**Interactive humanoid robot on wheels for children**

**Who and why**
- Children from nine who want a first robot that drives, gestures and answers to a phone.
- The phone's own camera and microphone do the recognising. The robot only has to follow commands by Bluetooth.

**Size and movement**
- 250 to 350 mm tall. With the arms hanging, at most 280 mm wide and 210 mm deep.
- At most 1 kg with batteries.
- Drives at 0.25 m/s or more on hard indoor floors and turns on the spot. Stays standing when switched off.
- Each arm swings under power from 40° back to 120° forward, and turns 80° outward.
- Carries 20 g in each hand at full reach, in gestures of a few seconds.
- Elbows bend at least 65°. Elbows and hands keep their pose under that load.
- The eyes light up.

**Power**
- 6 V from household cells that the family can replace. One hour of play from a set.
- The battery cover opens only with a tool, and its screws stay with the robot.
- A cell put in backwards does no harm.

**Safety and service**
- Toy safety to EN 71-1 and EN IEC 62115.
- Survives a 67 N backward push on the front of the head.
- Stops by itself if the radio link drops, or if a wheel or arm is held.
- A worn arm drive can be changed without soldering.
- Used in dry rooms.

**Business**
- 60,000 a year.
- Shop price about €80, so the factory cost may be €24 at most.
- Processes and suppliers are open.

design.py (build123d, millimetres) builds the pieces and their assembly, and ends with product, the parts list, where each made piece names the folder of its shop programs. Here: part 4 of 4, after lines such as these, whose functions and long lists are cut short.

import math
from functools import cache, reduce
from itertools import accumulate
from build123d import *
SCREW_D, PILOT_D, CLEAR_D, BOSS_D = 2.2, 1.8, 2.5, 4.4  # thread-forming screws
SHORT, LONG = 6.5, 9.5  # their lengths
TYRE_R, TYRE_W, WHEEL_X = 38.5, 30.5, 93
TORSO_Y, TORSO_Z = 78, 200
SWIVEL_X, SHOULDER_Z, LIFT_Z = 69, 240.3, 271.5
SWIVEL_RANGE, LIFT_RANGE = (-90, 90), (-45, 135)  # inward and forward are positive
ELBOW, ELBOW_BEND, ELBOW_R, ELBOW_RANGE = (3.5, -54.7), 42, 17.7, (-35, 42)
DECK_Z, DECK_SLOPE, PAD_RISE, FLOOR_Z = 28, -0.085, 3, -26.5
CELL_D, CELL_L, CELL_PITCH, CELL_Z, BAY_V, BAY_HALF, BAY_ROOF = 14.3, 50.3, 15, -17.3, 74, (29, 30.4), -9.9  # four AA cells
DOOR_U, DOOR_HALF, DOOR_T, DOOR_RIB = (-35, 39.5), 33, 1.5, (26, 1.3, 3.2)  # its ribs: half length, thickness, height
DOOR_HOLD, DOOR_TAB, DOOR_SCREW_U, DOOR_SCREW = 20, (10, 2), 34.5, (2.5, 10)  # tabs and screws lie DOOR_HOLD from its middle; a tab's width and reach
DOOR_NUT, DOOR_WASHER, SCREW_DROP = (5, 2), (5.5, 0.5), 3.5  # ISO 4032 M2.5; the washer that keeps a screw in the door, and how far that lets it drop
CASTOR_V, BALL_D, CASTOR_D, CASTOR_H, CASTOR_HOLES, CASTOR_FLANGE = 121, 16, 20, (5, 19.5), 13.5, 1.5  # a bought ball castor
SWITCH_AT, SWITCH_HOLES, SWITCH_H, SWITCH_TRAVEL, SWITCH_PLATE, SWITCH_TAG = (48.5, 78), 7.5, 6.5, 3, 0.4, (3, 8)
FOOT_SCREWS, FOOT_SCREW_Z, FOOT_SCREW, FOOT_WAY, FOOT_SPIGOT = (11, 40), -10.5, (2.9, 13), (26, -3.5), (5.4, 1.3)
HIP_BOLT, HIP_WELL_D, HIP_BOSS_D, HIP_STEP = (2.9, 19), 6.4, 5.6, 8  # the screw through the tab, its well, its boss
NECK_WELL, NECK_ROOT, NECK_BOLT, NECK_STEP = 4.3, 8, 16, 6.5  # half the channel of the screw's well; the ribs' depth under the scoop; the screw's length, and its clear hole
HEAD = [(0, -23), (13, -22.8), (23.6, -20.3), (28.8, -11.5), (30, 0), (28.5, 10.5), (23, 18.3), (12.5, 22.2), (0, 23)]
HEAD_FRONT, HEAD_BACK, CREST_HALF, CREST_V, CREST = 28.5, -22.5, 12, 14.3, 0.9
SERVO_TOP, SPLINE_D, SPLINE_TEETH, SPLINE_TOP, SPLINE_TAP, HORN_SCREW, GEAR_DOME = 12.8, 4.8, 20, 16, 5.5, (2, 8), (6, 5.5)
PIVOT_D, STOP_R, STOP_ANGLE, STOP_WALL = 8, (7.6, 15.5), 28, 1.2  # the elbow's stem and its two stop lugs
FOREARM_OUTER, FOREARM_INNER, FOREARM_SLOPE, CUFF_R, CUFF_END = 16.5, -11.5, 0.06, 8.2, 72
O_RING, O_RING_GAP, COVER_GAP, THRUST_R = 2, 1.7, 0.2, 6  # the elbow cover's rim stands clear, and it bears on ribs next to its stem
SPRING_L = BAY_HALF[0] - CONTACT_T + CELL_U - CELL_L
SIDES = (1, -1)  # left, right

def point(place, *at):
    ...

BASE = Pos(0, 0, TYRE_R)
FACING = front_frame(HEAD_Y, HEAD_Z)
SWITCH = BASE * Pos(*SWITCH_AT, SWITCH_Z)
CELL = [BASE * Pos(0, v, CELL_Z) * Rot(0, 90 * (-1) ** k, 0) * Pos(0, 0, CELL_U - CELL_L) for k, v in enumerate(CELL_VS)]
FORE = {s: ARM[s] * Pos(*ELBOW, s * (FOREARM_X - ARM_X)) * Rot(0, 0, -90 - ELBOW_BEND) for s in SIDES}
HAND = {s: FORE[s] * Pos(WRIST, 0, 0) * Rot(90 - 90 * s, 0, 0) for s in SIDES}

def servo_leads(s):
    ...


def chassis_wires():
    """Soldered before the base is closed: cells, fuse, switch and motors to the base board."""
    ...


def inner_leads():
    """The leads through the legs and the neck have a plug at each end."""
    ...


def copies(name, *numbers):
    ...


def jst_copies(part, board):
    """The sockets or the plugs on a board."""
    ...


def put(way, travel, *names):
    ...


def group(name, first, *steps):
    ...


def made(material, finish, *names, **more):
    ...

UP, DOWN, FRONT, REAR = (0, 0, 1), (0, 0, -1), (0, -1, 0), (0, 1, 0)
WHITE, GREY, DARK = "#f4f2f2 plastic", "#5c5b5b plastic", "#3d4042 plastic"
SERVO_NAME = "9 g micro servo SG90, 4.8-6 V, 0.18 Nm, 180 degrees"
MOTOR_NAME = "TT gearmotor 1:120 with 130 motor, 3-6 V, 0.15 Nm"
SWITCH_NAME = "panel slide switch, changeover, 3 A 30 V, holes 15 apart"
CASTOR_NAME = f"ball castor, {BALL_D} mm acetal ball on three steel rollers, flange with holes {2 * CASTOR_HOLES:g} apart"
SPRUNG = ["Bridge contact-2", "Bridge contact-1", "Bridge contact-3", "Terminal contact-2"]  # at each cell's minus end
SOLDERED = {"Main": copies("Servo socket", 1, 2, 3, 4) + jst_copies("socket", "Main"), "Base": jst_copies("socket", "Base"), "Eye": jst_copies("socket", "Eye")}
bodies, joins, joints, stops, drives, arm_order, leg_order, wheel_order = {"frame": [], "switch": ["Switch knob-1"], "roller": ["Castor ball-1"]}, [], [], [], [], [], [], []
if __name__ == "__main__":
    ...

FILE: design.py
    for n, s, side, lower, upper in ((1, 1, "Left", "B-1", "A-1"), (2, -1, "Right", "A-2", "B-2")):
        name, out, inward, pair = side.lower(), (s, 0, 0), (-s, 0, 0), (2 * n - 1, 2 * n)
        arm_inner, arm_outer, fore_inner, fore_outer, fore_insert, leg_inner, leg_outer, thigh_insert, shin_insert = (
            f"{side} {piece}-1" for piece in ("upper arm inner", "upper arm outer", "forearm inner", "forearm outer", "forearm insert", "leg inner", "leg outer", "thigh insert", "shin insert"))
        elbow, along, cuff_screw = point(FORE[s], 0, 0, 0), tuple(Plane(FORE[s]).x_dir), ["Cuff screw-1"] if s > 0 else []
        bodies |= {
            f"{name} wheel": [f"{piece}-{n}" for piece in ("Gearmotor shaft", "Rim", "Tyre", "Wheel disc", "Wheel screw", "Hub cap")],
            f"{name} shoulder": [f"Servo output-{n}", f"Horn-{n}", f"Horn screw-{n}", f"Servo cradle {upper}", f"Servo lid {upper}", f"Servo-{n + 2}"],
            f"{name} upper arm": [f"Servo output-{n + 2}", f"Horn-{n + 2}", f"Horn screw-{n + 2}", arm_inner, arm_outer, *copies("Arm screw", *pair), f"Shoulder disc-{n}"],
            f"{name} forearm": [fore_inner, fore_outer, fore_insert, *copies("Forearm screw", *pair), *cuff_screw, f"Elbow cover-{n}", f"Elbow friction ring-{n}", f"Elbow screw-{n}"],
            f"{name} hand": [f"Hand-{n}", f"Palm liner-{n}", f"Wrist friction ring-{n}"]}
        joins += [[f"Tyre-{n}", f"Rim-{n}", "press"],  # it is stretched on
                  [f"Wheel disc-{n}", f"Rim-{n}", "snap"], [f"Hub cap-{n}", f"Rim-{n}", "snap"], [f"Grille-{n}", "Base top-1", "snap"], [f"Grille-{n}", "Base bottom-1", "snap"],
                  [thigh_insert, leg_outer, "snap"], [shin_insert, leg_outer, "snap"], [f"Knee cap-{n}", leg_outer, "snap"],
                  [f"{side} chest insert-1", "Torso front-1", "snap"], [f"{side} belly insert-1", "Torso front-1", "snap"],
                  *([f"Servo lid {half}", f"Servo cradle {half}", how] for half in (lower, upper) for how in ("snap", "press")),
                  [f"Shoulder disc-{n}", arm_outer, "snap"], [fore_insert, fore_outer, "snap"], [f"Palm liner-{n}", f"Hand-{n}", "glue"]]
        joints += [
            {"name": f"{name} wheel", "type": "hinge", "on": "frame", "moves": f"{name} wheel", "at": (s * WHEEL_X, 0, TYRE_R), "axis": (1, 0, 0)},
            {"name": f"{name} swivel", "type": "hinge", "on": "frame", "moves": f"{name} shoulder", "at": (s * SWIVEL_X, TORSO_Y, SHOULDER_Z + SPLINE_TOP), "axis": (0, 0, -s), "range": SWIVEL_RANGE},
            {"name": f"{name} lift", "type": "hinge", "on": f"{name} shoulder", "moves": f"{name} upper arm", "at": (s * (SWIVEL_X + SPLINE_TOP), TORSO_Y, LIFT_Z), "axis": (-1, 0, 0), "range": LIFT_RANGE},
            {"name": f"{name} elbow", "type": "hinge", "on": f"{name} upper arm", "moves": f"{name} forearm", "at": elbow, "axis": (1, 0, 0), "range": ELBOW_RANGE, "holds_by": [f"Elbow friction ring-{n}", arm_outer]},
            {"name": f"{name} wrist", "type": "hinge", "on": f"{name} forearm", "moves": f"{name} hand", "at": point(FORE[s], CUFF_END, 0, 0), "axis": along, "holds_by": [f"Wrist friction ring-{n}", fore_outer]}]
        stops += [{"joint": f"{name} elbow", "at": end, "between": [fore_inner, arm_outer]} for end in ELBOW_RANGE]
        # Toy motors are sold by their stall torque: rated is a third of it, and the speed is that without load
        # With its payload and a straight elbow the lift needs 0.068 Nm, a little over rated
        drives += [{"joint": f"{name} wheel", "by": [f"Gearmotor-{n}", f"Gearmotor shaft-{n}"], "rated": 0.05, "peak": 0.15, "speed": 480},
                   *({"joint": f"{name} {axis}", "by": [f"Servo-{k}", f"Servo output-{k}"], "rated": 0.06, "peak": 0.18, "speed": 600} for axis, k in (("swivel", n), ("lift", n + 2)))]
        # The leads' plugs pass the hip's window, and the wires are laid in the open inner half
        leg_order += [put(out, 40, leg_inner), put(REAR, 40, f"Hip screw-{n}"), put(out, 20, f"Hose-{n}"), put(out, 30, leg_outer), put(out, 35, *copies("Leg screw", 3 * n - 2, 3 * n - 1, 3 * n)),
                      put(out, 10, thigh_insert, shin_insert, f"Knee cap-{n}"), put(out, 12, f"Thigh screw-{n}"), *([put(inward, 10, "Knee cap-3")] if s < 0 else [])]
        wheel_order += [group(f"{name} wheel", f"Rim-{n}", put(out, 35, f"Tyre-{n}"), put(inward, 20, f"Wheel disc-{n}")),
                        put(out, 25, f"@{name} wheel"), put(out, 45, f"Wheel screw-{n}"), put(out, 10, f"Hub cap-{n}")]
        arm_order += [
            put(out, 10, f"Servo cradle {lower}"), put(out, 25, f"Mount screw-{n}"),
            group(f"{name} swivel servo", [f"Servo-{n}", f"Servo output-{n}"], put(UP, 10, f"Horn-{n}")), put(out, 20, f"@{name} swivel servo"), put(out, 15, f"Servo lid {lower}"),
            put(UP, 10, f"Servo cradle {upper}"), put(UP, 30, f"Horn screw-{n}"),
            group(f"{name} lift servo", [f"Servo-{n + 2}", f"Servo output-{n + 2}"], put(out, 10, f"Horn-{n + 2}")), put(UP, 20, f"@{name} lift servo"), put(UP, 15, f"Servo lid {upper}"),
            put(out, 10, arm_inner), put(out, 20, f"Horn screw-{n + 2}"),
            group(f"{name} hand", f"Hand-{n}", put(inward, 40, f"Palm liner-{n}"), put(tuple(-c for c in along), 12, f"Wrist friction ring-{n}")),
            group(f"{name} forearm", fore_inner, put(out, 30, f"@{name} hand"), put(out, 25, fore_outer), put(out, 25, *copies("Forearm screw", *pair)), *(put(inward, 20, screw) for screw in cuff_screw), put(out, 10, fore_insert),
                  put(out, 15, f"Elbow friction ring-{n}"), put(out, 30, arm_outer), put(out, 20, f"Elbow cover-{n}"), put(inward, 20, f"Elbow screw-{n}")),
            put(out, 30, f"@{name} forearm"), put(out, 35, *copies("Arm screw", *pair)), put(out, 10, f"Shoulder disc-{n}"), put(out, 9, *copies("Servo plug", *pair))]

    product = {
        "name": "Airo 2.0 humanoid toy robot",
        "yearly": 60000,
        "pieces": {
            **made("ABS", WHITE, "Base bottom", "Base top", "Battery door", "Wheel disc", "Hub cap", "Torso back", "Torso front", "Head front", "Head back",
                   *(f"{side} {limb} {half}" for side in ("Left", "Right") for limb in ("leg", "upper arm", "forearm") for half in ("inner", "outer"))),
            **made("ABS", DARK, "Tread plate", "Grille", "Rim", "Hand"),
            **made("ABS", GREY, "Knee cap", "Lens bezel", "Belly boss", "Collar", "Ear disc", "Shoulder disc", "Shoulder mount", "Servo cradle A", "Servo cradle B", "Servo lid A", "Servo lid B", "Elbow cover",
                   *(f"{side} {limb} insert" for side in ("Left", "Right") for limb in ("thigh", "shin", "chest", "belly", "forearm"))),
            **made("TPE", "#f58232 rubber", "Tyre"), **made("ABS", "#d9761f plastic", "Palm liner"),
            **made("PP", DARK, "Hose"), **made("acetal (POM)", GREY, "Horn"),
            **made("PC", "#1d2226 plastic", "Visor"), **made("PC", "#35b0e6 plastic", "Chest lens", "Eye diffuser"),
            **made("steel DC01", "nickel", "Terminal contact", "Bridge contact"), **made("spring steel", "nickel", "Cell spring"),
            **made("FR4", "green", "Main board", "Eye board", "Base board"),
            **{f"{name} screw": {"bought": f"TAPPING {SCREW_D}x{LONG}"} for name in ("Base", "Leg", "Torso", "Head", "Visor", "Arm", "Elbow", "Cuff")},
            **{f"{name} screw": {"bought": f"TAPPING {SCREW_D}x{SHORT}"} for name in ("Castor", "Base board", "Switch", "Wheel", "Thigh", "Board", "Mount", "Forearm")},
            "Foot screw": {"bought": "TAPPING {}x{}".format(*FOOT_SCREW)},
            "Horn screw": {"bought": "ISO7045 M{}x{}".format(*HORN_SCREW)},
            "Hip screw": {"bought": "TAPPING {}x{}".format(*HIP_BOLT)},
            "Neck screw": {"bought": f"TAPPING {SCREW_D}x{NECK_BOLT}"},
            "Door screw": {"bought": "ISO7045 M{}x{}".format(*DOOR_SCREW)},
            "Door nut": {"bought": f"ISO4032 M{DOOR_SCREW[0]}"},
            "Door washer": {"bought": f"nylon retaining washer for a captive M{DOOR_SCREW[0]} screw", "material": "PA6", "finish": "white plastic",
                            "threads": [{"male": False, "d": DOOR_SCREW[0], "pitch": 0.45, "from": (0, 0, 0), "to": (0, 0, DOOR_WASHER[1])}]},
            "Castor": {"bought": CASTOR_NAME, "material": "ABS", "finish": "black plastic", "grams": 3},
            "Castor ball": {"bought": CASTOR_NAME, "material": "acetal (POM)", "finish": "white plastic", "grams": 3},
            **{f"{name} friction ring": {"bought": f"ORING {PIVOT_D}x{O_RING}"} for name in ("Elbow", "Wrist")},  # NBR, 50 Shore A
            "Fuse": {"bought": "resettable PTC fuse RUEF185, holds 1.85 A, trips at 3.7 A, 30 V", "finish": "yellow plastic", "grams": 0.5},
            "Cell": {"bought": "CELL AA", "grams": 23},
            "Chest lamp": {"bought": "LED 5", "finish": "#35b0e6 plastic"},
            "Belly lamp": {"bought": "LED 5", "finish": "#f2cdbf plastic"},
            "Servo": {"bought": SERVO_NAME, "finish": "#2c2f9e plastic", "grams": 8.7},
            "Servo output": {"bought": SERVO_NAME, "finish": "white plastic", "grams": 0.3,
                             "threads": [{"male": False, "d": HORN_SCREW[0], "pitch": 0.4, "from": (0, 0, SPLINE_TOP), "to": (0, 0, SPLINE_TOP - SPLINE_TAP)}]},
            "Gearmotor": {"bought": MOTOR_NAME, "finish": "yellow plastic", "grams": 26},
            "Gearmotor shaft": {"bought": MOTOR_NAME, "finish": "white plastic", "material": "acetal (POM)", "grams": 1},
            "Power switch": {"bought": SWITCH_NAME, "finish": "zinc steel", "grams": 1},
            "Switch knob": {"bought": SWITCH_NAME, "finish": "black plastic", "grams": 0.1},
            "Servo socket": {"bought": "servo socket, shrouded right-angle pin header, 3 ways, 2.54 mm, 3 A", "finish": GREY, "grams": 0.4},
            "Servo plug": {"bought": "keyed servo plug, 3 ways, 2.54 mm, 3 A", "finish": "black plastic", "grams": 0.2},
            "Board socket": {"bought": "JST B2B-XH-A socket, 2 ways, 3 A", "finish": "white plastic", "grams": 0.3},
            "Board plug": {"bought": "JST XHP-2 plug, 2 ways, 3 A", "finish": "white plastic", "grams": 0.2},
            "Board socket PH": {"bought": "JST B2B-PH-K-S socket, 2 ways, 2 A", "finish": "white plastic", "grams": 0.15},
            "Board plug PH": {"bought": "JST PHR-2 plug, 2 ways, 2 A", "finish": "white plastic", "grams": 0.1},
            "Board socket ZH": {"bought": "JST B2B-ZR socket, 2 ways, 1 A", "finish": "white plastic", "grams": 0.08},
            "Board plug ZH": {"bought": "JST ZHR-2 plug, 2 ways, 1 A", "finish": "white plastic", "grams": 0.05}},
        "bodies": bodies,
        "joins": [*joins, ["Knee cap-3", "Right leg inner-1", "snap"], ["Tread plate-1", "Base top-1", "snap"], *([nut, "Base bottom-1", "press"] for nut in copies("Door nut", 1, 2)),
                  ["Lens bezel-1", "Torso front-1", "snap"], ["Belly boss-1", "Torso front-1", "snap"], ["Fuse-1", "Terminal contact-1", "solder"],
                  ["Chest lamp-1", "Chest lens-1", "glue"], ["Belly lamp-1", "Belly boss-1", "glue"],  # each lamp's flange seats on a shoulder
                  *([contact, "Base bottom-1", "snap"] for contact in copies("Terminal contact", 1, 2) + copies("Bridge contact", 1, 2, 3)),
                  *([f"Cell spring-{k}", contact, "solder"] for k, contact in enumerate(SPRUNG, 1)),
                  # A plug is held by its sprung contacts and pulls out by hand
                  *(join for board, sockets in SOLDERED.items() for socket in sockets for join in ([socket, f"{board} board-1", "solder"], [socket.replace("socket", "plug"), socket, "press"]))],
        "joints": [*joints, {"name": "roller", "type": "ball", "on": "frame", "moves": "roller", "at": (0, CASTOR_V, BALL_D / 2), "axis": (1, 0, 0), "range": (-180, 180)},
                   {"name": "power", "type": "slide", "on": "frame", "moves": "switch", "at": point(SWITCH, 0, 0, 0), "axis": (0, 1, 0), "range": (0, SWITCH_TRAVEL), "holds_by": ["Switch knob-1", "Power switch-1"]}],
        "stops": [*stops, *({"joint": "power", "at": end, "between": ["Switch knob-1", "Power switch-1"]} for end in (0, SWITCH_TRAVEL))],
        "springs": [{"copy": f"Cell spring-{k}", "from": ["frame", point(place, 0, 0, -SPRING_L)], "to": ["frame", point(place, 0, 0, 0)]} for k, place in enumerate(CELL, 1)],
        "drives": drives,
        "tools": [{"on": f"Palm liner-{n}", "at": point(HAND[s], 25, 0, 0), "payload_kg": 0.02} for n, s in enumerate(SIDES, 1)],
        "rolls": {"along": FRONT, "wheels": [["left wheel", "Tyre-1"], ["right wheel", "Tyre-2"], ["roller.turn", "Castor ball-1"]]},
        # Rails: 6 V from four AA cells in series, through the resettable fuse at the plus contact and the slide switch to the base board, up the left leg to the
        #   battery socket, a MOSFET against a reversed pack and a common current shunt. All six motors stalled would take 4.2 A; the 0.8 ohm of new cells, contacts and
        #   fuse hold that to 2.9 A, which switch and XH plugs (3 A) bear. 3.3 V, 0.1 A with bursts of 0.35, from a low-dropout regulator behind a diode and
        #   1000 uF of its own, which carry it for 15 ms through a dip of the 6 V rail.
        # Swivel and lift servos: 6 V, 0.65 A stalled, a pulse from the Bluetooth module each; three-wire leads to the lower and the upper flank sockets.
        #   Each servo reads its own potentiometer. No axis has a brake.
        # Gearmotors: 6 V, 0.8 A stalled, one bridge of the TB6612FNG each (1.2 A), which a pull-down keeps in standby until the firmware runs;
        #   two wires to the base board, and a lead with PH plugs (2 A) from there up the leg of their side.
        # Eye board, chest lamp and belly lamp: 6 V, up to 11 mA a lamp, switched by transistors on the main board; two wires each, the eyes' through the neck.
        #   Their ZH sockets (1 A) are pinned alike, 6 V and a return through a resistor, so any lamp bears any of the three.
        # The slide switch cuts all drives. The firmware starts them in turn and keeps the common shunt's current under 1.2 A. Each servo and bridge has its own shunt too; when one stays over its limit for a second (a held
        #   wheel, an arm against the body) or the radio link drops, it stops the pulses and the bridges.
        "cables": [*servo_leads(1), *servo_leads(-1), *chassis_wires(), *inner_leads()],
        # The leads hang out of the hips and the neck as the torso is closed. Their other plugs go in last: through the hatch under the tread plate, and in the open head.
        "order": [
            {"put": ["Torso back-1"]},
            group("main board", "Main board-1", put(FRONT, 10, *SOLDERED["Main"])),
            put(FRONT, 15, "@main board"), put(FRONT, 15, *copies("Board screw", 1, 2, 3, 4)), put(FRONT, 20, *copies("Shoulder mount", 1, 2)),
            group("chest light", "Chest lens-1", put(REAR, 12, "Chest lamp-1")),
            group("belly light", "Belly boss-1", put(REAR, 15, "Belly lamp-1")),
            group("chest", "Torso front-1", put(FRONT, 15, "@chest light"), put(FRONT, 15, "Lens bezel-1"), put(FRONT, 12, "@belly light"), put(FRONT, 12, *(f"{side} {part} insert-1" for side in ("Left", "Right") for part in ("chest", "belly")))),
            put(FRONT, 12, *jst_copies("plug", "Main")), put(FRONT, 25, "@chest"), put(REAR, 55, *copies("Torso screw", 1, 2)),
            *leg_order, put(DOWN, 20, "Base top-1"), put(DOWN, 45, *copies("Foot screw", 1, 2, 3, 4)),
            *(group(f"contact {k}", contact, put(((-1) ** (k - 1), 0, 0), 8, f"Cell spring-{k}")) for k, contact in enumerate(SPRUNG, 1)),
            group("base board", "Base board-1", put(UP, 10, *SOLDERED["Base"])),
            group("chassis", "Base bottom-1", put(DOWN, 25, "Terminal contact-1"), *(put(DOWN, 25, f"@contact {k}") for k in (1, 2, 3, 4)), put(UP, 20, "Fuse-1"), put(UP, 25, *copies("Door nut", 1, 2)),
                  put(UP, 35, "Power switch-1", "Switch knob-1"), put(UP, 30, *copies("Switch screw", 1, 2)), put(UP, 15, "@base board"), put(UP, 20, *copies("Base board screw", 1, 2)),
                  put(DOWN, 15, "Castor-1", "Castor ball-1"), put(DOWN, 12, *copies("Castor screw", 1, 2)),
                  *(put(UP, 20, f"Gearmotor-{n}", f"Gearmotor shaft-{n}") for n in (1, 2))),
            put(DOWN, 25, "@chassis"), put(DOWN, 45, *copies("Base screw", 1, 2, 3, 4)), put(UP, 30, *jst_copies("plug", "Base")), put(UP, 12, "Tread plate-1"),
            put(FRONT, 15, *copies("Grille", 1, 2)), *wheel_order,
            put(UP, 30, "Collar-1"),
            group("eye board", "Eye board-1", put(REAR, 10, *SOLDERED["Eye"])),
            group("face", "Head front-1", put(REAR, 35, "Visor-1"), put(REAR, 35, "Eye diffuser-1"), put(REAR, 20, "@eye board"), put(REAR, 25, *copies("Visor screw", 1, 2)), put(REAR, 15, *copies("Ear disc", 1, 2))),
            put(FRONT, 30, "@face"), put(REAR, 15, *jst_copies("plug", "Eye")), put(REAR, 30, "Head back-1"), put(REAR, 40, "Head screw-1", "Neck screw-1"),
            *arm_order,
            put(DOWN, 20, *copies("Cell", 1, 2, 3, 4)), put(DOWN, 10, *copies("Door washer", 1, 2)),
            {"put": ["Battery door-1"], "turn": {"at": point(BASE, DOOR_U[0], BAY_V, FLOOR_Z), "axis": REAR, "angle": 20}, "path": [(1.3, 0, -0.5), (0, 0, -10)]},
            put(DOWN, 14, *copies("Door screw", 1, 2))],
        "show": [{"light": True, "seconds": 0.3},
                 {"move": {"roll": 160, "left lift": 45, "right lift": -30}, "seconds": 1.3},
                 {"move": {"left lift": 125, "right lift": 125}, "seconds": 1.4},
                 {"move": {"left lift": 55, "right lift": 55, "left swivel": -90, "right swivel": -90}, "seconds": 1},
                 {"move": {"left swivel": 0, "right swivel": 0}, "seconds": 0.7},
                 {"move": {"left swivel": 25, "right swivel": -60}, "seconds": 0.6},
                 {"move": {"left swivel": -60, "right swivel": 25}, "seconds": 0.7},
                 {"move": {"roll": 0, "left lift": 0, "right lift": 0, "left swivel": 0, "right swivel": 0}, "seconds": 1.2}],
        "spec": {"grams": 720, "volts": 6, "size": (None, None, 308),
                 "loads": [{"on": "Head front-1", "newtons": 67, "way": REAR, "at": point(FACING, 0, HEAD[0][1] / 2, HEAD_FRONT - 1)}]},  # the push of a toy's abuse test
    }
